**Kick-off: linear guide carriage, size 20, narrow block**

Builders of small machine tools and handling axes buy our size 20 rails and fit other firms' carriages to them. We want our own: a linear guide carriage that straddles the rail and carries a machine table, usually four to a table. We plan 100,000 a year at a factory cost of no more than €15 each.

**It must fit**
- Our rail: 20 mm wide, 17.5 mm high, with a 13.2 mm waist and 45° flanks above and below it. The running tracks, and small reliefs if needed, will be ground to suit the carriage.
- The square block 20 of ISO 12090-1: 44 mm wide, top 30 mm above the rail's foot, side datum 12 mm from the rail's side, four M5 threads on 32 mm across by 36 mm along. Table screws enter up to 6 mm.
- An M6 x 1 grease nipple at either end. Some tables allow greasing only from above or from the side.

**Limits**
- Length 85 mm, mass 350 g.
- At least 5 mm clear above the machine bed.

**Performance**
- Static rating 20 kN downward and dynamic rating 11 kN, to ISO 14728.
- 10 kN lifting or sideways; a shoulder on the table backs the side load.
- 2.5 m/s, at -10 to +80 °C.
- Push force, greased and unloaded, below 20 N.

**Use**
- Chips and dust reach the rail from every side. The carriage must wipe it at both ends and close the gaps along its legs.
- We ship carriages without rails. Nothing may fall out in transit, and a fitter must be able to slide the carriage onto the rail without tools.
- Worn end wipers must be replaceable on site without releasing the rolling elements.

Processes and suppliers are open. Please bring a layout, the load cases and a verdict on each of these points.

The designer's answer:

Sizes are in mm. Heights run from the carriage's underside, 6 above the rail's foot; widths run from the rail's middle.

## What the loads and limits ask

**1. The three load cases.** Downward, 20 kN presses on the rail's shoulders. Lifting, 10 kN pulls under its head and tries to open the carriage's legs. Sideways, 10 kN pushes on one leg. Rolling contacts at 45° serve all three.

**2. Balls in four rows.** Rollers carry more, but must be kept square through every turn. Two rows of balls in pointed grooves would halve the loops. Under load, though, each ball turns about its unloaded diagonal, and the two preloaded contacts there skid. That adds to the push force, which is limited to 20 N. Four rows, each with one line of contact, avoid it: the upper two take downward load, the lower two lift, and one of each takes side load.

**3. Twelve loaded balls of 4 mm to a row.** At 20 kN each ball carries 20,000 / (24 × cos 45°) = 1,180 N. I estimate ratings of 24 kN static and 13 kN dynamic, still to be tested. Ten balls would leave no static margin.

**4. A steel body 50 long.** The 85 limit would allow about 61. The body weighs 5.2 g per mm (663 mm² × 7.85 g/cm³), so that adds about 60 g and breaks the 350 g limit.

## Getting four loops into a 44 wide block

**5. Plain return bores in the legs.** The loaded rows lie 9.5 from the middle, at heights 5 and 11. Their returns lie 17 out, as 4.4 bores with 1.6 of steel between them and 2.2 outside the lower one. Plastic sleeves would run more quietly, but with 0.8 walls they need 6.0 bores, and bores 6 apart would meet. Leaving them out also serves the cost.

**6. Thirty balls to a loop.** This leaves about 0.6 of a ball of slack, so the balls aren't packed tight. A chain of spacers would cost money and loaded balls.

**7. The body is 20MnCr5, drop-forged as a U.** Milling from solid would cut away the whole channel. Sawn drawn profile is a fair rival, and the constant section leaves that open. The body is milled, drilled and tapped, its raceways are carburised, and raceways, lands and datum strips are ground. A recess 0.6 deep splits the top into two lands, so less is ground.

**8. The roof resists the opening legs.** At mid-width it is 9.4 thick. Lifting puts 5 kN on each side, with levers of 13.7 from the sideways push and 6.5 between row and table screw: 5 × (13.7 + 6.5) = 101 Nm. Over a section modulus of 50 × 9.4² / 6 = 736 mm³, plus 11 N/mm² of direct pull, that is about 150 N/mm². The side load, backed by the table's shoulder, bends the roof less. The roof's 0.5 corner radii raise the stress locally.

**9. Raceways that let balls in gently.** The groove radius is 2.09. It opens by 0.02 towards each end, then to 0.25 at the end face, so that balls come from the wider turn without a step. Balls a few microns over size give a light preload.

## Turning the balls round

**10. One moulded acetal cap for both ends.** At 2.5 m/s the balls pass through the carriage at 1.25 m/s. Each presses on its turn with 0.00026 kg × 1.25² / 0.00375 m = 0.11 N, so plastic is enough. Scoops reach into the rail's tracks and lift the balls out. Four half-circle turns of radius 3.75 lead them to the bores. Two pegs line up turns and bores.

**11. A separate turn guide.** The inner wall of a turn would be an undercut in the cap. A half-round acetal guide supplies it for two turns at once, four guides in all.

**12. Grease through the same cap.** The M6 port leads to grooves 1.6 wide and 1 deep, which the body's face closes. They feed the back of each guide, and a hole at its middle serves both turns. Top and side ports are moulded blind; the fitter pierces the one needed. The thread is moulded too, which saves tapping.

## Keeping the balls in without a rail

**13. Slots narrower than a ball.** A steel land stands between the two raceways of each leg. An acetal upper retainer leaves a slot of 3.54 beside it. There is less room below, so the lower retainers are 0.5 stainless strip and leave 3.40. The rail must be relieved by 1.1 × 1.1 under its head to clear them.

**14. A polypropylene transport rail.** It backs the rows in transit. The fitter butts it against the steel rail, which pushes it out as the carriage slides over.

## Closing the line against chips

**15. End seals with outward lips.** Nitrile rubber is moulded over a 0.5 zinc-plated plate. The lip presses on the rail by 0.25. Two M2.5 screws hold each seal, while separate sunk M2 screws hold the cap, so changing a seal opens no loop.

**16. Side seals on the lower retainers.** A rubber blade under each strip runs from end seal to end seal. The flare of the rail's foot lifts its tip by 0.35. I estimate 3 N of drag for the pair.

## Making

- **Body:** forge, mill, harden, grind.
- **Caps, guides, upper retainer, transport rail:** injection moulding; 100,000 sets a year carry the tools.
- **Lower retainers and seal plates:** stamped from strip and tumbled; the plates are zinc plated.
- **Seals:** rubber moulded onto their steel carriers.
- **Bought:** 120 balls, four M2 x 8 cap screws, four M2.5 x 14 seal screws, one M6 x 4 plug.

## Assembly

1. Lay three balls in each turn of both caps, in grease, and push two guides into each cap.
2. Lay the body on its lands; fit the first cap and its end seal.
3. Slide in the upper retainer, the lower retainers with their side seals, then the transport rail.
4. Feed twelve balls into each raceway and each return bore.
5. Fit the second cap, strip tails first, then its seal.
6. Plug one port, grease, and check the drag.

All small screws clamp plastic, so they get thread locker and low torque: 0.15 Nm for the seals, 0.08 Nm for the caps.

## Check against the brief

| Target | Verdict |
|---|---|
| Rail and block 20 | Met: 44 wide, top 30 above the rail's foot, datum 12 from its side, M5 on 32 × 36 with 6 of full thread. The rail needs the relief under its head |
| Length 85 | Met: 73.4 over the lips |
| Mass 350 g | Met: 310 g |
| 5 above the bed | Met: 6 |
| 20 kN static, 11 kN dynamic | To be tested; estimated 24 and 13 |
| 10 kN lifting or sideways | To be tested; about 150 N/mm² in the roof before the corners' effect |
| 2.5 m/s | To be tested |
| -10 to +80 °C | To be tested. The upper retainer outgrows the body by 0.29 and has 0.5. Each cap peg moves 0.12 against 0.075 of play, so it must yield slightly |
| Push force 20 N | To be tested |
| Grease nipple at either end, or feed from top or side | Met: every cap has all the ports. Feeding from the top or side needs a second plug, for the other end port |
| Wiped ends, closed legs | Layout met; sealing to be tested |
| Nothing lost in transit | Slots are narrower than a ball; shaking to be tested |
| Slides on without tools | Met: the steel rail pushes the transport rail out |
| Wipers replaceable | Met: two screws each, and the nipple where one is fitted; loops stay shut |
| €15 | Not costed. Served by one cap for both ends, plain return bores, moulded threads, no spacers and a forged blank |

**Trade-offs I accept**
- The lower loops get slightly less grease than the upper ones, an estimated 43 to 50% of the total.
- The moulded port thread takes only about 1 Nm.
- Only 0.9 of steel separates the tip of each M5 drilling from the return bore below.
- Heavy chips still need bellows on the machine.

design.py (build123d, millimetres) builds the pieces and their assembly, and ends with product, the parts list, where each made piece names the folder of its shop programs. Its other words: bodies: what moves as one, the first standing still; joins: how the copies of a body hold; joints: a tree, each at 0 in the pose drawn; order: each copy with the way it comes from, and how far; show: about six seconds of the product at work; comes_out: pulls right out; part_of: the larger machine; yearly: how many are made in a year; spec: the ratings, loads, sizes and flows of such a product.

FILE: design.py
"""Linear guide carriage, size 20, narrow: four loops of balls in a steel body, sold on a plastic transport rail."""
from math import radians, sqrt, tan

from build123d import *

# X runs along the rail. Outlines are (y, z) points of one half; z = 0 is the underside, 6 above the rail's foot.

# Rail 20, which the carriage runs on: 20 wide, 17.5 high, its ball tracks on flanks of 45 degrees
RAIL_FOOT, RAIL_Y, WAIST_Y, HEAD_Z = -6, 10, 6.6, 8
RAIL_BASE = [(RAIL_Y, RAIL_FOOT), (RAIL_Y, -1.5), (WAIST_Y, 1.9)]
RAIL_HEAD = [(RAIL_Y, 7.7), (RAIL_Y, 8.3), (6.8, 11.5)]
RAIL = RAIL_BASE + [(WAIST_Y, 5.4), (7.7, 5.4)] + RAIL_HEAD  # relieved under its head for the lower retainers
PLAIN_RAIL = RAIL_BASE + [(WAIST_Y, 4.3)] + RAIL_HEAD  # without that relief, as the root of the seal's lip follows it
RAIL_GAP, PLAY = 0.2, 0.1  # of the carriage to the rail, and to each side in a seat
DRAFT, EASE, POCKET_R, FLOOR_R = 0.6, 0.05, 0.7, 0.4  # of moulded walls, short walls and cored pockets
LEAD, LEAD_ANGLE = 0.3, 30  # lead-in of pegs, tabs and slots

# Ball loops: twelve loaded balls to a row rate the carriage at about 13 kN dynamic and 24 kN static (ISO 14728)
BALL, ROW_Y, ROW_RISE, RETURN_Y = 4, 9.5, 3, 17
ROW_BALLS, BALL_PITCH, TURN_ANGLES = 12, 4.08, (0, -66, 66)  # 30 to a loop, with 0.6 of a ball slack
CHANNEL, RETURN_SINK = BALL + 0.4, BALL + 0.8  # return bores and turns, and the bores' mouths
RACE_R, CROWN, CROWN_LENGTH = 2.09, 0.02, 2 * BALL
RAMP, RAMP_LENGTH = 0.25, 1  # takes the balls from the wider turn onto the raceway without a step
ROWS_Z = (HEAD_Z - ROW_RISE, HEAD_Z + ROW_RISE)
TURN_Y, TURN_R = (ROW_Y + RETURN_Y) / 2, (RETURN_Y - ROW_Y) / 2

# Body: square block 20 of ISO 12090-1, its top 30 above the rail's foot
LENGTH, WIDTH, HEIGHT = 50, 44, 24
EDGE, SMALL_EDGE = 0.7, 0.4
RECESS_WIDTH, RECESS_DEPTH = 15.2, 0.6
DATUM_Z, SKIRT_Z, STEP, STEP_R = 15.8, 7.5, 0.3, 1.5  # each side steps in twice, below its datum strip
MOUNT_D, MOUNT_X, MOUNT_Y, MOUNT_SINK = 5, 36, 32, 6
MOUNT_THREAD, MOUNT_DRILL, MOUNT_DEPTH, DRILL_POINT = 7.6, 4.2, 8.8, 118  # 6 of full thread above the tap's lead
ROOF_Z, ROOF_R, LEG_Y, HEEL_Y, SEAT_Y = 14, 0.5, ROW_Y, 11.7, 13.8  # no raceway is undercut for a form wheel
LAND_Y, LAND_HIGH = RAIL_Y + RAIL_GAP, 4  # the land between two raceways reaches round their balls
FLANK_Y, SKIRT_Y, STEP_RISE = WIDTH / 2 - STEP, WIDTH / 2 - 2 * STEP, STEP_R - sqrt(STEP * (2 * STEP_R - STEP))
SIDE_STEPS = [(FLANK_Y, DATUM_Z + STEP_RISE), (SKIRT_Y, SKIRT_Z + STEP_RISE)]
END_OUTLINE = [(SKIRT_Y, -1), (SKIRT_Y, 0), (WIDTH / 2, DATUM_Z), (WIDTH / 2, HEIGHT - EDGE), (WIDTH / 2 - EDGE, HEIGHT)]

# Seal screws, JIS B 1111 M2.5, and cap screws, ISO 4762 M2: they clamp acetal, so they go in with thread locker,
# at 0.15 and 0.08 Nm. Pegs line the turns up with the return bores, and pips the seal's lip with the rail.
SCREW_D, SCREW_Y, SCREW_Z, SCREW_HEAD, SCREW_HEAD_HIGH = 2.5, 11.2, 19.2, 4.5, 1.7
SCREW_LENGTH, SCREW_PITCH, SCREW_THREAD, SCREW_DRILL, SCREW_DEPTH, SCREW_CLEAR = 14, 0.45, 6.6, 2.05, 7.5, 2.9
BOLT_D, BOLT_Y, BOLT_Z, BOLT_HEAD, BOLT_KEY, BOLT_LENGTH = 2, 18.2, 15.8, 3.8, 1.5, 8
BOLT_THREAD, BOLT_DRILL, BOLT_DEPTH, BOLT_CLEAR, BOLT_BORE, BOLT_SEAT = 3.8, 1.6, 4.5, 2.4, 4.2, 5.4
PEG_D, PEG_Y, PEG_LENGTH, PEG_DEPTH = 1.9, 19.7, 3, 3.7
PIP_D, PIP_Y, PIP_HIGH, PIP_HOLE = 2, 15.5, 0.45, 2.1

# End cap
CAP_LENGTH, CAP_WIDTH, CAP_HEIGHT, CAP_CORNER, SEAM = 8.5, 42.4, 23.3, 2.2, 0.2
PAD_WIDTH, PAD_FOOT, PAD_Z = 10, 12, 23.7
PORT_D, TOP_PORT_D, TOP_PORT_X = 6, 6, 4.6  # the end port is M6 x 1 (ISO 261), moulded, for a grease nipple
PORT_Z, TOP_PORT_DEPTH = 18.7, 0.7
PORT_PITCH, PORT_THREAD, PORT_DEPTH = 1, 6, 6.5
SIDE_PORT_D, SIDE_PORT_X, SIDE_PORT_Z, BOSS_Y = 3.2, 3.9, 20.5, 21.3
BOSS_D = 4.9  # a wall that fills round the side port
SIDE_PILOT, SIDE_PORT_FLOOR, WELL_Y, WELL_DEPTH = 2.6, 17.2, 15.5, 4.8  # an M3 nipple forms its own thread in the pilot
DUCT_WIDTH, DUCT_DEPTH, DUCT_Z = 1.6, 1, 16
CORINGS = [(7, 17.6, 2.8, 8.4, 6), (12.3, 15.6, 5.4, 2, 6), (18.7, 7.4, 2.2, 10.4, 3.4)]  # y, z, wide, high, deep
SCOOP_R, SCOOP_RISE = 4.1, ROW_RISE + 0.5  # the scoops are cut back to blunt, slanting noses
PLUG_LENGTH, PLUG_KEY = 4, 3  # ISO 4026 M6, sealed in flush with the plate, so that it ends short of the top port's middle
CAP_OUTLINE = [(CAP_WIDTH / 2 - CAP_CORNER, 0), (CAP_WIDTH / 2, CAP_CORNER),
               (CAP_WIDTH / 2, CAP_HEIGHT - CAP_CORNER), (CAP_WIDTH / 2 - CAP_CORNER, CAP_HEIGHT)]

# Turn guide and upper retainer: with the body's lands, the retainers leave slots of 0.85 to 0.89 of a ball
GUIDE_R, FEED, FEED_HOLE = 2.2, 1.2, 1
GUIDE_LENGTH = 10.6  # a push fit end to end in its pocket, so that no grease slips over it into the upper turn
GATE_NOTCH, GATE_DEPTH = 1.8, 0.4  # room for the stub of the guide's gate
KEEP_R, KEEP_GAP = BALL / 2 + 0.1, 0.1
END_GAP = 0.25  # at each end of a retainer; the acetal one outgrows the body by 0.4 at 100 C
FRAME_WIDTH, TAB_WIDTH, TAB_HIGH, TAB_LENGTH = 17.4, 10, 1.2, 2
WINDOW_LENGTH, WINDOW_WIDTH, WINDOW_PITCH = 20, 10, 23
KEEP_LENGTH, FRAME_Z = LENGTH - 2 * END_GAP, ROOF_Z - KEEP_GAP

# Lower retainer: a steel strip bent to a web, a slope and a guard. It carries the side seal from end seal to end seal.
SHEET, BEND_R, WEB_Y, WEB_Z, KNEE_Y, GUARD_Y, GUARD_Z = 0.5, 0.5, 13.2, 0.9, 9.8, 6.85, 5.15
STUB, STUB_END, STUB_TAPER = 1.1, 0.5, 2  # what its tails keep of the slope
BLADE_TIP_Y, BLADE_TIP, BLADE_ROOT_Y, BLADE_ROOT, BLADE_HEEL_Y = 8.15, 0.65, 10.2, 0.75, 12  # the rail lifts the tip by 0.35
NOSE_Y, NOSE_Z, GROOVE_Y, GROOVE_Z = 9.4, 0.95, 8.85, 2.1  # the caps' slots for the tails, clear of the bent blade
SEAT_Z, KNEE_Z, TAIL_X = WEB_Z + SHEET, WEB_Z + KNEE_Y - GUARD_Y, LENGTH / 2 + CAP_LENGTH - END_GAP
LEDGE_Z, LEDGE_SUM = WEB_Z - PLAY, KNEE_Y + WEB_Z - PLAY * sqrt(2)  # the outer ledge is flat, the inner one lies at y + z = LEDGE_SUM
BLADE = [(BLADE_TIP_Y, 0), (BLADE_HEEL_Y, 0), (BLADE_HEEL_Y, WEB_Z), (BLADE_ROOT_Y + WEB_Z - BLADE_ROOT, WEB_Z),
         (BLADE_ROOT_Y, BLADE_ROOT), (BLADE_TIP_Y, BLADE_TIP)]
TAIL_SLOT = [(BLADE_HEEL_Y, -1), (BLADE_HEEL_Y, LEDGE_Z), (WEB_Y + PLAY, LEDGE_Z), (WEB_Y + PLAY, SEAT_Z), (HEEL_Y - SEAT_Z, SEAT_Z),
             (HEEL_Y - GROOVE_Z, GROOVE_Z), (GROOVE_Y, GROOVE_Z), (GROOVE_Y, LEDGE_SUM - GROOVE_Y), (NOSE_Y, LEDGE_SUM - NOSE_Y),
             (NOSE_Y, NOSE_Z), RAIL_BASE[-1]]

# End seal and its plate
PLATE_THICK, SKIN, RIM = 0.5, 0.8, 0.7
LIP_PROUD, LIP_ROOT, LIP_FADE = 1.9, 2.2, 0.35
LIP_LAND = 0.7  # the flat behind the wiping edge is wide enough to fill
SEAT_WIDTH, HEAD_SEAT, PORT_CLEAR = 8.4, 5.2, 6.2
LIP_BACK, LIP_PRESS = 1.2, 0.25  # the rail presses the lip back by a quarter of its edge
PLATE_ARCH, PLATE_CORNER, PLATE_R = [(8.5, 14), (13, 9.5), (13, RIM)], 1.8, 1
SEAL_THICK, PLATE_Y, PLATE_Z = PLATE_THICK + SKIN, CAP_WIDTH / 2 - RIM, CAP_HEIGHT - RIM
PLATE_OUTLINE = PLATE_ARCH + [(PLATE_Y - PLATE_CORNER, RIM), (PLATE_Y, RIM + PLATE_CORNER),
                              (PLATE_Y, PLATE_Z - PLATE_CORNER), (PLATE_Y - PLATE_CORNER, PLATE_Z)]

# Transport rail
STRIP_LENGTH, STRIP_HIGH, SLIT, SLIT_EDGE = 72.4, 4.4, 1, 0.5
STRIP_WIDTH, STRIP_GRIP, STRIP_NOSE, STRIP_TAPER = 18, 0.03, 1.1, 5
STRIP_BRIDGE, STRIP_WALL, STRIP_POCKET, STRIP_POCKETS = 16, 1.6, (16, 3.6), 4

DIAGONAL = sqrt(0.5)
STANDING = (Align.CENTER, Align.CENTER, Align.MIN)
ENDS = [Rot(0, 0, 180) * Pos(LENGTH / 2, 0, 0), Pos(LENGTH / 2, 0, 0)]
CAP_FACE = Plane.YZ.offset(CAP_LENGTH)
TOP_PORT = Plane((TOP_PORT_X, 0, PAD_Z))
SIDE_PORTS = [Plane((SIDE_PORT_X, side * BOSS_Y, SIDE_PORT_Z), x_dir=(0, 0, -1), z_dir=(0, side, 0)) for side in (1, -1)]


def mirrored(half):
    return half + [(-y, z) for y, z in reversed(half)]


def pair(y, z):
    return [(y, z), (-y, z)]


def rows(y=ROW_Y, shift=0):
    """The four rows; shift moves each along its line of contact, away from the rail."""
    return [p for up in (-1, 1) for p in pair(y + shift * DIAGONAL, HEAD_Z + up * (ROW_RISE + shift * DIAGONAL))]


def drill_tip(diameter):
    return diameter / 2 / tan(radians(DRILL_POINT / 2))


RACEWAYS = rows(shift=BALL / 2 - RACE_R)  # each groove touches its balls at 45 degrees, and is crowned at both ends
RACE_END = [(RACE_R, LENGTH / 2 - CROWN_LENGTH), (RACE_R + CROWN, LENGTH / 2 - RAMP_LENGTH), (RACE_R + RAMP, LENGTH / 2)]
RACE_LINE = [(r, -x) for r, x in reversed(RACE_END)] + RACE_END
PIPS = pair(PIP_Y, HEAD_Z)
PLATE_HOLES = [(PORT_CLEAR, (0, PORT_Z)), *[(SCREW_CLEAR, at) for at in pair(SCREW_Y, SCREW_Z)], *[(PIP_HOLE, at) for at in PIPS]]


def rail_section(gap, fade=0, outline=RAIL):
    """The rail grown by gap, its four ball tracks shallower by fade."""
    with BuildSketch() as section:
        Polygon(*mirrored(outline), align=None)
        offset(amount=gap, kind=Kind.INTERSECTION)
        with Locations(rows(shift=gap + fade)):
            Circle(BALL / 2, mode=Mode.SUBTRACT)
    return section.sketch


def body_section():
    """Two lands with a recess between them, a datum strip along each side, and the channel for the rail with the seats of the lower retainers."""
    side, recess = WIDTH / 2, RECESS_WIDTH / 2
    outside = [(SKIRT_Y - SMALL_EDGE, 0), (side, SMALL_EDGE + 2 * STEP), (side, HEIGHT - EDGE), (side - EDGE, HEIGHT),
               (recess, HEIGHT), (recess - RECESS_DEPTH, HEIGHT - RECESS_DEPTH)]
    channel = [(SEAT_Y, 0), (SEAT_Y, SEAT_Z), (HEEL_Y - SEAT_Z, SEAT_Z), (LEG_Y, HEEL_Y - LEG_Y), (LEG_Y, ROOF_Z)]
    with BuildSketch() as section:
        Polygon(*mirrored(outside), align=None)
        Polygon(*mirrored(channel), align=None, mode=Mode.SUBTRACT)
        fillet([section.vertices().sort_by_distance(at)[0] for at in pair(SEAT_Y, SEAT_Z) + pair(LEG_Y, ROOF_Z)], ROOF_R)
        with Locations((0, HEAD_Z)):
            Rectangle(2 * LAND_Y, LAND_HIGH, mode=Mode.SUBTRACT)
        for y, z in SIDE_STEPS:
            with Locations(pair(y + STEP_R, z - HEIGHT / 2)):
                SlotOverall(HEIGHT, 2 * STEP_R, rotation=90, mode=Mode.SUBTRACT)
    return section.sketch


def revolved(points):
    with BuildPart() as solid:
        with BuildSketch(Plane.XZ):
            Polygon(*points, align=None)
        revolve(axis=Axis.Z)
    return solid.part


def drilled(diameter, depth):
    return revolved([(0, 0), (0, -depth - drill_tip(diameter)), (diameter / 2, -depth), (diameter / 2, 0)])


def make_body():
    profile, raceway = body_section(), revolved([(0, -LENGTH / 2), *RACE_LINE, (0, LENGTH / 2)])
    mount, peg = drilled(MOUNT_DRILL, MOUNT_DEPTH), drilled(SCREW_DRILL, PEG_DEPTH)
    screw, bolt = drilled(SCREW_DRILL, SCREW_DEPTH), drilled(BOLT_DRILL, BOLT_DEPTH)
    with BuildPart() as body:
        with BuildSketch(Plane.YZ):
            Polygon(*mirrored(END_OUTLINE), align=None)
        extrude(amount=LENGTH / 2, both=True)
        chamfer(body.edges().filter_by(Plane.YZ), SMALL_EDGE)
        extrude(Plane.YZ * profile, amount=LENGTH / 2, both=True, mode=Mode.INTERSECT)
        with Locations(Plane.YZ), Locations(RACEWAYS):
            add(raceway, mode=Mode.SUBTRACT)
        with Locations((0, 0, HEIGHT)), GridLocations(MOUNT_X, MOUNT_Y, 2, 2):
            CounterSinkHole(MOUNT_D / 2, MOUNT_SINK / 2, MOUNT_THREAD, 90)
            add(mount, mode=Mode.SUBTRACT)
        with Locations(*[end * Plane.YZ.location for end in ENDS]):
            with Locations(rows(RETURN_Y)):
                CounterSinkHole(CHANNEL / 2, RETURN_SINK / 2, LENGTH / 2, 90)
            with Locations(pair(SCREW_Y, SCREW_Z)):
                Hole(SCREW_D / 2, SCREW_THREAD)
                add(screw, mode=Mode.SUBTRACT)
            with Locations(pair(BOLT_Y, BOLT_Z)):
                Hole(BOLT_D / 2, BOLT_THREAD)
                add(bolt, mode=Mode.SUBTRACT)
            with Locations(pair(PEG_Y, HEAD_Z)):
                add(peg, mode=Mode.SUBTRACT)
    return body.part


def cap_passage(grown):
    """The room for the rail, and under each foot a slot whose two ledges carry the tail of a lower retainer."""
    rail = rail_section(RAIL_GAP + grown)
    with BuildSketch() as passage:
        Polygon(*mirrored(TAIL_SLOT), align=None)
        offset(amount=grown, kind=Kind.INTERSECTION)
        add(rail)
    return passage.sketch


def cap_front_hollows():
    """What opens toward the seal: the rail's passage round the scoops, cored pockets, screw holes and the port."""
    narrow, wide = cap_passage(0), cap_passage(CAP_LENGTH * tan(radians(DRAFT)))
    with BuildPart() as hollows:
        loft([Plane.YZ * narrow, CAP_FACE * wide], ruled=True)
        for y, z, across, high, deep in CORINGS:
            with BuildSketch(CAP_FACE), Locations(pair(y, z)):
                RectangleRounded(across, high, POCKET_R)
            extrude(amount=-deep, taper=DRAFT)
            fillet(hollows.edges(Select.LAST).group_by(Axis.X)[0], FLOOR_R)
        for diameter, places, floor in [(SCREW_CLEAR, pair(SCREW_Y, SCREW_Z), 0), (BOLT_CLEAR, pair(BOLT_Y, BOLT_Z), 0),
                                        (BOLT_BORE, pair(BOLT_Y, BOLT_Z), BOLT_SEAT)]:
            with BuildSketch(Plane.YZ.offset(floor)), Locations(places):
                Circle(diameter / 2)
            extrude(amount=CAP_LENGTH - floor, taper=-DRAFT)
        with BuildSketch(CAP_FACE), Locations((0, PORT_Z)):
            Circle(PORT_D / 2)
        extrude(amount=-PORT_DEPTH)
    return hollows.part


def cap_back_hollows():
    """What opens toward the body: four turns and their scoops, the seats of guides and retainers, and the grease ducts."""
    r, fork = CHANNEL / 2, (TURN_Y, DUCT_Z)
    ducts = [((0, PORT_Z), (0, DUCT_Z)), ((0, DUCT_Z), fork), (fork, (TURN_Y, ROWS_Z[1])), (fork, (WELL_Y, SIDE_PORT_Z))]
    with BuildPart() as turns:
        with BuildSketch(Plane.YZ), Locations([(TURN_R, z) for z in ROWS_Z]):
            Circle(r)
            Polygon((0, r), (-r, r + EASE), (-r, -r - EASE), (0, -r), align=None)
        revolve(axis=Axis.Z, revolution_arc=-180)
        with Locations((0, 0, HEAD_Z)):
            Cylinder(GUIDE_R + PLAY, GUIDE_LENGTH)
        split(bisect_by=Plane.YZ)
    with BuildPart() as hollows:
        with BuildSketch(Plane.XZ), Locations((0, HEAD_Z)):
            Circle(SCOOP_R)
            Rectangle(2 * SCOOP_R, 2 * SCOOP_RISE, align=(Align.MIN, Align.CENTER), mode=Mode.INTERSECT)
        extrude(amount=RAIL_Y, both=True)
        with Locations((0, TURN_Y), (0, -TURN_Y)):
            add(turns.part)
        with BuildSketch(Plane.YZ):
            for (y0, z0), (y1, z1) in ducts:
                SlotCenterPoint(((y0 + y1) / 2, (z0 + z1) / 2), (y1, z1), DUCT_WIDTH)
            mirror(about=Plane.YZ)
        extrude(amount=DUCT_DEPTH)
        for diameter, places, deep in [(DUCT_WIDTH, [(0, PORT_Z)], CAP_LENGTH - PORT_DEPTH), (DUCT_WIDTH, pair(WELL_Y, SIDE_PORT_Z), WELL_DEPTH)]:
            with BuildSketch(Plane.YZ), Locations(places):
                Circle(diameter / 2)
            extrude(amount=deep)
        with BuildSketch(Plane.YZ), Locations(pair((NOSE_Y + WEB_Y + PLAY) / 2, (LEDGE_Z + SEAT_Z) / 2)):
            Rectangle(WEB_Y + PLAY - NOSE_Y + 2 * LEAD, SEAT_Z - LEDGE_Z + 2 * LEAD)
        extrude(amount=2 * LEAD, taper=LEAD_ANGLE)
        with BuildSketch(Plane.YZ), Locations((0, FRAME_Z - TAB_HIGH / 2)):
            Rectangle(TAB_WIDTH + 2 * PLAY, TAB_HIGH + 2 * PLAY)
        extrude(amount=TAB_LENGTH)
    return hollows.part


def cap_outside():
    """Parted through the bosses of its side ports, with draft both ways."""
    with BuildPart() as cap:
        with BuildSketch(Plane.YZ.offset(SIDE_PORT_X)) as outline:
            Polygon(*mirrored(CAP_OUTLINE + [(PAD_FOOT / 2, CAP_HEIGHT), (PAD_WIDTH / 2, PAD_Z)]), align=None)
        extrude(amount=CAP_LENGTH - SIDE_PORT_X, taper=DRAFT)
        extrude(outline.sketch, amount=-SIDE_PORT_X, taper=DRAFT)
        ends = cap.edges().group_by(Axis.X)
        chamfer(ends[0] + ends[-1], SEAM)
        with BuildSketch(*SIDE_PORTS):
            Circle(BOSS_D / 2)
        extrude(amount=SIDE_PORT_FLOOR - BOSS_Y)
        with BuildSketch(Plane.YZ), Locations(pair(PEG_Y, HEAD_Z)):
            Circle(PEG_D / 2)
        extrude(amount=-PEG_LENGTH)
        chamfer(cap.edges().group_by(Axis.X)[0], LEAD)
        with BuildSketch(CAP_FACE), Locations(PIPS):
            Circle(PIP_D / 2)
        extrude(amount=PIP_HIGH)
        chamfer(cap.edges().group_by(Axis.X)[-1], PLAY)
    return cap.part


def side_port():
    mouth, pilot, deep = SIDE_PORT_D / 2, SIDE_PILOT / 2, BOSS_Y - SIDE_PORT_FLOOR
    return revolved([(0, 0), (0, -deep), (pilot, -deep), (pilot, -2 * LEAD), (mouth, 0)])


def make_end_cap():
    """Top and side ports are blind until the fitter pierces one: the top one through its middle into the end port, a side one into its well."""
    outside, front, back, port = cap_outside(), cap_front_hollows(), cap_back_hollows(), side_port()
    with BuildPart() as cap:
        add(outside)
        add(front, mode=Mode.SUBTRACT)
        add(back, mode=Mode.SUBTRACT)
        with Locations(TOP_PORT):
            Hole(TOP_PORT_D / 2, TOP_PORT_DEPTH)
        with Locations(*SIDE_PORTS):
            add(port, mode=Mode.SUBTRACT)
    return cap.part


def guide_back_hollows():
    """The grease groove, the hole that leads from it to the rim, and the notch for the gate."""
    with BuildPart() as hollows:
        Cylinder(FEED / 2, GUIDE_LENGTH)
        with Locations(Plane.YZ):
            Cylinder(FEED_HOLE / 2, GUIDE_R - FEED / 2, align=STANDING)
        with Locations((0, GUIDE_R, 0)):
            Box(2 * FEED, 2 * GATE_DEPTH, GATE_NOTCH)
    return hollows.part


def make_turn_guide():
    """The inner wall of two turns; a notch across its rim feeds grease to both alike."""
    back = guide_back_hollows()
    with BuildPart() as guide:
        Cylinder(GUIDE_R, GUIDE_LENGTH)
        chamfer(guide.edges().filter_by(GeomType.CIRCLE), LEAD)
        with Locations((0, 0, ROW_RISE), (0, 0, -ROW_RISE)):
            Torus(TURN_R, CHANNEL / 2, mode=Mode.SUBTRACT)
        split(bisect_by=Plane.YZ)
        with Locations((GUIDE_R, 0, 0)):
            Box(FEED, FEED, 2 * ROW_RISE, mode=Mode.SUBTRACT)
        add(back, mode=Mode.SUBTRACT)
    return guide.part


def section_plane(y, z):
    """Across the rail, for a piece whose own origin lies at y, z of the carriage."""
    return Plane((0, -y, -z), x_dir=(0, 1, 0), z_dir=(1, 0, 0))


def make_upper_retainer():
    rail = rail_section(RAIL_GAP)
    with BuildPart() as frame:
        with BuildSketch():
            Rectangle(KEEP_LENGTH + 2 * TAB_LENGTH, TAB_WIDTH)
        extrude(amount=-TAB_HIGH)
        tips = frame.edges().filter_by(Plane.YZ)
        chamfer(tips - tips.group_by(Axis.Z)[-1], 2 * LEAD)
        with BuildSketch(section_plane(0, FRAME_Z)):
            Polygon(*mirrored([(FRAME_WIDTH / 2, ROWS_Z[1]), (FRAME_WIDTH / 2, FRAME_Z)]), align=None)
            add(rail, mode=Mode.SUBTRACT)
            with Locations(rows()):
                Circle(KEEP_R, mode=Mode.SUBTRACT)
        extrude(amount=KEEP_LENGTH / 2, both=True)
        with BuildSketch(), GridLocations(WINDOW_PITCH, 0, 2, 1):
            SlotOverall(WINDOW_LENGTH, WINDOW_WIDTH)
        extrude(amount=ROWS_Z[1] - FRAME_Z, taper=-DRAFT, mode=Mode.SUBTRACT)
    return frame.part


def make_lower_retainer():
    """The guard stands beside the lower balls and the web lies on the body. Only the web and a stub of the slope run on into the caps."""
    slope = Plane((0, KNEE_Y - WEB_Y, 0), x_dir=(-1, 0, 0), z_dir=(0, 1, 1))
    with BuildPart() as strip:
        with BuildSketch(section_plane(WEB_Y, WEB_Z)):
            with BuildLine():
                FilletPolyline((WEB_Y, WEB_Z), (KNEE_Y, WEB_Z), (GUARD_Y, KNEE_Z), (GUARD_Y, GUARD_Z), radius=BEND_R + SHEET)
                offset(amount=SHEET, side=Side.RIGHT)
            make_face()
        extrude(amount=TAIL_X, both=True)
        with BuildSketch(slope) as notch:
            Polygon((KEEP_LENGTH / 2, STUB), (TAIL_X - STUB_TAPER, STUB), (TAIL_X, STUB_END), (TAIL_X, WEB_Y), (KEEP_LENGTH / 2, WEB_Y), align=None)
            fillet(notch.vertices().sort_by_distance((KEEP_LENGTH / 2, STUB))[0], BEND_R)
            mirror(about=Plane.YZ)
        extrude(amount=GUARD_Z, both=True, mode=Mode.SUBTRACT)
    return strip.part


def make_side_seal():
    """A thin blade that bends up on the flare of the rail's foot and presses the web onto the body. Its ends press on the end seals."""
    with BuildPart() as seal:
        with BuildSketch(section_plane(WEB_Y, WEB_Z)):
            Polygon(*BLADE, align=None)
        extrude(amount=LENGTH / 2 + CAP_LENGTH + PLAY, both=True)
    return seal.part


def plate_outline():
    with BuildSketch() as outline:
        Polygon(*mirrored(PLATE_OUTLINE), align=None)
        fillet(outline.vertices(), PLATE_R)
    return outline.sketch


def make_seal_plate():
    outline = plate_outline()
    with BuildPart() as plate:
        extrude(Plane.YZ * outline, amount=PLATE_THICK)
        for diameter, at in PLATE_HOLES:
            with Locations(Plane.YZ), Locations(at):
                Hole(diameter / 2)
    return plate.part


def seal_mouth():
    """The room for the rail inside the lip, which narrows toward the wiping edge. Webs at its feet carry the side seals' blades on to that edge."""
    back, edge = rail_section(LIP_BACK, LIP_FADE, PLAIN_RAIL), rail_section(-LIP_PRESS)
    with BuildPart() as mouth:
        loft([Plane.YZ * back, Plane.YZ.offset(SEAL_THICK + LIP_PROUD) * edge], ruled=True)
        with BuildSketch(Plane.YZ), Locations((PLAY, 0)):
            Polygon(*BLADE, align=None)
            mirror(about=Plane.YZ)
        extrude(amount=SEAL_THICK + LIP_PROUD, dir=(1, 0, 0), mode=Mode.SUBTRACT)
    return mouth.part


def make_end_seal():
    """Rubber over the plate, which stays bare under the screws' heads and the nipple."""
    root, tip = rail_section(LIP_ROOT, LIP_FADE, PLAIN_RAIL), rail_section(LIP_LAND, 0, PLAIN_RAIL)
    mouth, plate = seal_mouth(), plate_outline()
    with BuildPart() as seal:
        with BuildSketch(Plane.YZ):
            Polygon(*mirrored(CAP_OUTLINE), align=None)
        extrude(amount=SEAL_THICK)
        loft([Plane.YZ.offset(SEAL_THICK) * root, Plane.YZ.offset(SEAL_THICK + LIP_PROUD) * tip], ruled=True)
        add(mouth, mode=Mode.SUBTRACT)
        split(bisect_by=Plane.XY)
        extrude(Plane.YZ * plate, amount=PLATE_THICK, mode=Mode.SUBTRACT)
        with BuildSketch(Plane.YZ):
            with Locations(pair(SCREW_Y, SCREW_Z)):
                Circle(HEAD_SEAT / 2)
            with Locations((0, PORT_Z + SEAT_WIDTH / 2)):
                SlotCenterToCenter(SEAT_WIDTH, SEAT_WIDTH, rotation=90)
        extrude(amount=SEAL_THICK, mode=Mode.SUBTRACT)
    return seal.part


def strip_hollows():
    """Cored pockets in the underside, and the groove under the bridge."""
    long, across = STRIP_POCKET
    with BuildPart() as hollows:
        with BuildSketch(Plane.XY.offset(-STRIP_HIGH / 2)):
            Rectangle(STRIP_BRIDGE + 2 * SLIT, SLIT + 2 * EASE)
            with GridLocations(long + STRIP_WALL, SLIT + 2 * STRIP_WALL + across, STRIP_POCKETS, 2):
                RectangleRounded(long, across, POCKET_R)
        extrude(amount=STRIP_HIGH - STRIP_WALL, taper=DRAFT)
        fillet(hollows.edges().group_by(Axis.Z)[-1], FLOOR_R)
    return hollows.part


def make_transport_rail():
    """Two bars on a bridge. Their flanks keep the four rows seated; their tapered noses lead in, and the seals' lips stop them rolling out."""
    flank, hollows = ROW_Y + ROW_RISE - (BALL - 2 * STRIP_GRIP) * DIAGONAL, strip_hollows()
    high, side, slit, end = STRIP_HIGH / 2, STRIP_WIDTH / 2, SLIT / 2, STRIP_LENGTH / 2
    with BuildPart() as strip:
        for x, less in [(-end, STRIP_NOSE), (STRIP_TAPER - end, 0), (end - STRIP_TAPER, 0), (end, STRIP_NOSE)]:
            with BuildSketch(Plane.YZ.offset(x)):
                Polygon(*mirrored([(flank - high - less, -high), (side - less, side - flank),
                                   (side - less, flank - side), (flank - high - less, high)]), align=None)
        loft(ruled=True)
        with BuildSketch(Plane.YZ.offset(STRIP_BRIDGE / 2), Plane.YZ.offset(-end)):
            Polygon(*mirrored([(slit + SLIT_EDGE, -high), (slit + EASE, SLIT_EDGE - high), (slit, 0), (slit + EASE, high)]), align=None)
        extrude(amount=end - STRIP_BRIDGE / 2, mode=Mode.SUBTRACT)
        add(hollows, mode=Mode.SUBTRACT)
    return strip.part


def make_ball():
    with BuildPart() as ball:
        Sphere(BALL / 2)
    return ball.part


def make_seal_screw():
    """Pan head with a cross recess."""
    with BuildPart() as screw:
        Cylinder(SCREW_HEAD / 2, SCREW_HEAD_HIGH, align=STANDING)
        fillet(screw.edges().sort_by(Axis.Z)[-1], SCREW_HEAD / 4)
        with BuildSketch(Plane.XY.offset(SCREW_HEAD_HIGH)):
            Rectangle(SCREW_D, SCREW_D / 4)
            Rectangle(SCREW_D / 4, SCREW_D)
        extrude(amount=-SCREW_D / 2, mode=Mode.SUBTRACT)
        with BuildSketch():
            Circle(SCREW_D / 2)
        extrude(amount=-SCREW_LENGTH)
    return screw.part


def make_cap_screw():
    with BuildPart() as screw:
        Cylinder(BOLT_HEAD / 2, BOLT_D, align=STANDING)
        with BuildSketch(Plane.XY.offset(BOLT_D)):
            RegularPolygon(BOLT_KEY / 2, 6, major_radius=False)
        extrude(amount=-BOLT_D / 2, mode=Mode.SUBTRACT)
        with BuildSketch():
            Circle(BOLT_D / 2)
        extrude(amount=-BOLT_LENGTH)
    return screw.part


def make_port_plug():
    with BuildPart() as plug:
        with BuildSketch():
            Circle(PORT_D / 2)
        extrude(amount=-PLUG_LENGTH)
        chamfer(plug.edges().sort_by(Axis.Z)[0], PORT_D / 10)
        with BuildSketch():
            RegularPolygon(PLUG_KEY / 2, 6, major_radius=False)
        extrude(amount=-PORT_D / 3, mode=Mode.SUBTRACT)
    return plug.part


SIDES, ALONG = [Rot(0, 0, 0), Rot(0, 0, 180)], Rot(0, 90, 0)
SEALS = [end * Pos(CAP_LENGTH, 0, 0) for end in ENDS]
TRACKS = rows() + rows(RETURN_Y)
TURN_BALLS = [Pos(0, y, z) * Rot(0, 0, angle) * Pos(TURN_R, 0, 0) for angle in TURN_ANGLES for y, z in rows(TURN_Y)]

if __name__ == "__main__":
    cap, guide, plate, seal = make_end_cap(), make_turn_guide(), make_seal_plate(), make_end_seal()
    lower, blade = make_lower_retainer(), make_side_seal()
    ball, screw, bolt = make_ball(), make_seal_screw(), make_cap_screw()
    assembly = Compound(children=[
        Location() * make_body(),  # Body-1
        *[end * cap for end in ENDS],  # End cap
        *[end * Pos(0, y, z) * guide for end in ENDS for y, z in pair(TURN_Y, HEAD_Z)],  # Turn guide
        Pos(0, 0, FRAME_Z) * make_upper_retainer(),  # Upper retainer-1
        *[side * Pos(0, WEB_Y, WEB_Z) * lower for side in SIDES],  # Lower retainer
        *[side * Pos(0, WEB_Y, WEB_Z) * blade for side in SIDES],  # Side seal
        *[end * place * ball for end in ENDS for place in TURN_BALLS],  # Ball
        *[Pos((k - (ROW_BALLS - 1) / 2) * BALL_PITCH, y, z) * ball for k in range(ROW_BALLS) for y, z in TRACKS],  # Ball
        *[end * Pos(BOLT_SEAT, y, z) * ALONG * bolt for end in ENDS for y, z in pair(BOLT_Y, BOLT_Z)],  # Cap screw
        *[place * plate for place in SEALS],  # Seal plate
        *[place * seal for place in SEALS],  # End seal
        *[place * Pos(PLATE_THICK, y, z) * ALONG * screw for place in SEALS for y, z in pair(SCREW_Y, SCREW_Z)],  # Seal screw
        SEALS[1] * Pos(PLATE_THICK, 0, PORT_Z) * ALONG * make_port_plug(),  # Port plug-1
        Pos(0, 0, HEAD_Z) * make_transport_rail(),  # Transport rail-1
    ])


def lot(name, number, count):
    """The copies of one lot: lot 1 of four is copies 1 to 4, lot 2 is 5 to 8."""
    return [f"{name}-{(number - 1) * count + k + 1}" for k in range(count)]


def put(copies, way, travel=20):
    return {"put": copies, "from": [way, 0, 0], "travel": travel}


def cap_steps(n, way):
    """The balls of the turns are laid into the cap in grease, and the guides shut them in."""
    balls = [put(lot("Ball", (n - 1) * len(TURN_ANGLES) + k + 1, 4), -way) for k in range(len(TURN_ANGLES))]
    return [{"group": f"cap {n}", "steps": [{"put": [f"End cap-{n}"]}, *balls, put(lot("Turn guide", n, 2), -way)]},
            put([f"@cap {n}"], way), put(lot("Cap screw", n, 2), way)]


def side_steps(n):
    return [{"group": f"side {n}", "steps": [{"put": [f"Lower retainer-{n}"]}, {"put": [f"Side seal-{n}"], "from": [0, 0, -1], "travel": 5}]},
            put([f"@side {n}"], 1, 70)]


def seal_steps(n, way):
    return [{"group": f"seal {n}", "steps": [{"put": [f"Seal plate-{n}"]}, put([f"End seal-{n}"], way)]},
            put([f"@seal {n}"], way), put(lot("Seal screw", n, 2), way)]


product = {
    "name": "Linear guide carriage, size 20",
    "yearly": 100000,
    "part_of": "linear axis of a machine",
    "pieces": {
        "Body": {"folder": "body", "material": "case-hardening steel 20MnCr5", "finish": "steel"},
        "End cap": {"folder": "end_cap", "material": "acetal (POM)", "finish": "#33353b plastic",
                    "threads": [{"male": False, "d": PORT_D, "pitch": PORT_PITCH, "from": [CAP_LENGTH, 0, PORT_Z], "to": [CAP_LENGTH - PORT_THREAD, 0, PORT_Z]}]},
        "Turn guide": {"folder": "turn_guide", "material": "acetal (POM)", "finish": "black plastic"},
        "Upper retainer": {"folder": "upper_retainer", "material": "acetal (POM)", "finish": "black plastic"},
        "Lower retainer": {"folder": "lower_retainer", "material": "stainless steel 304", "finish": "stainless steel"},
        "Side seal": {"folder": "side_seal", "material": "rubber NBR", "finish": "black rubber"},
        "Seal plate": {"folder": "seal_plate", "material": "steel DC01", "finish": "#9c9678 zinc"},
        "End seal": {"folder": "end_seal", "material": "rubber NBR", "finish": "#33353b rubber"},
        "Transport rail": {"folder": "transport_rail", "material": "PP", "finish": "#3a3c40 plastic"},
        "Ball": {"bought": f"BALL {BALL}"},  # chosen a few microns over size, for a light preload
        "Cap screw": {"bought": f"ISO4762 M{BOLT_D}x{BOLT_LENGTH}"},
        "Seal screw": {"bought": f"pan head screw, cross recess, JIS B 1111 M{SCREW_D}x{SCREW_LENGTH}", "material": "steel", "finish": "zinc steel",
                       "threads": [{"male": True, "d": SCREW_D, "pitch": SCREW_PITCH, "from": [0, 0, 0], "to": [0, 0, -SCREW_LENGTH]}]},
        "Port plug": {"bought": f"ISO4026 M{PORT_D}x{PLUG_LENGTH}"},
    },
    "bodies": {"carriage": ["Body-1"], "rail": ["Transport rail-1"]},
    "joins": [[f"{seal}-{n}", f"{carrier}-{n}", "overmould"] for n in (1, 2) for seal, carrier in (("End seal", "Seal plate"), ("Side seal", "Lower retainer"))],
    "joints": [{"name": "travel", "type": "slide", "on": "carriage", "moves": "rail", "at": [0, 0, HEAD_Z], "axis": [-1, 0, 0],
                "range": [-STRIP_LENGTH, STRIP_LENGTH], "comes_out": True}],
    "order": [
        {"put": ["Body-1"]},
        *cap_steps(1, -1), *seal_steps(1, -1),
        put(["Upper retainer-1"], 1, 60),  # the body lies on its lands, so that all three retainers rest on it until the second cap is on
        *side_steps(1), *side_steps(2),
        put(["Transport rail-1"], 1, 80),  # it backs the rows while they are filled
        *[put(lot("Ball", len(TURN_ANGLES) + k + 1, len(TRACKS)), 1, 60) for k in range(ROW_BALLS)],
        *cap_steps(2, 1), *seal_steps(2, 1),
        put(["Port plug-1"], 1),
    ],
    "show": [{"move": {"travel": 40}, "seconds": 1.6}, {"move": {"travel": -40}, "seconds": 2.8}, {"move": {"travel": 0}, "seconds": 1.6}],
    "spec": {
        "size": [LENGTH + 2 * (CAP_LENGTH + SEAL_THICK + LIP_PROUD), WIDTH, HEIGHT],
        "grams": 310,
        "mates": [["Body-1", "square block 20"], ["Body-1", "square block 20 top"], ["End cap-1", "M6"]],
        "loads": [{"on": "Body-1", "newtons": 24000, "way": [0, 0, -1], "at": [0, 0, HEIGHT]}],
        "flows": [{"of": "grease", "bar": 2, "in": [-LENGTH / 2 - PORT_DEPTH, 0, PORT_Z], "out": [-LENGTH / 2 - GUIDE_R + FEED / 4, y, z]}
                  for y, z in pair(TURN_Y, HEAD_Z)],
    },
}
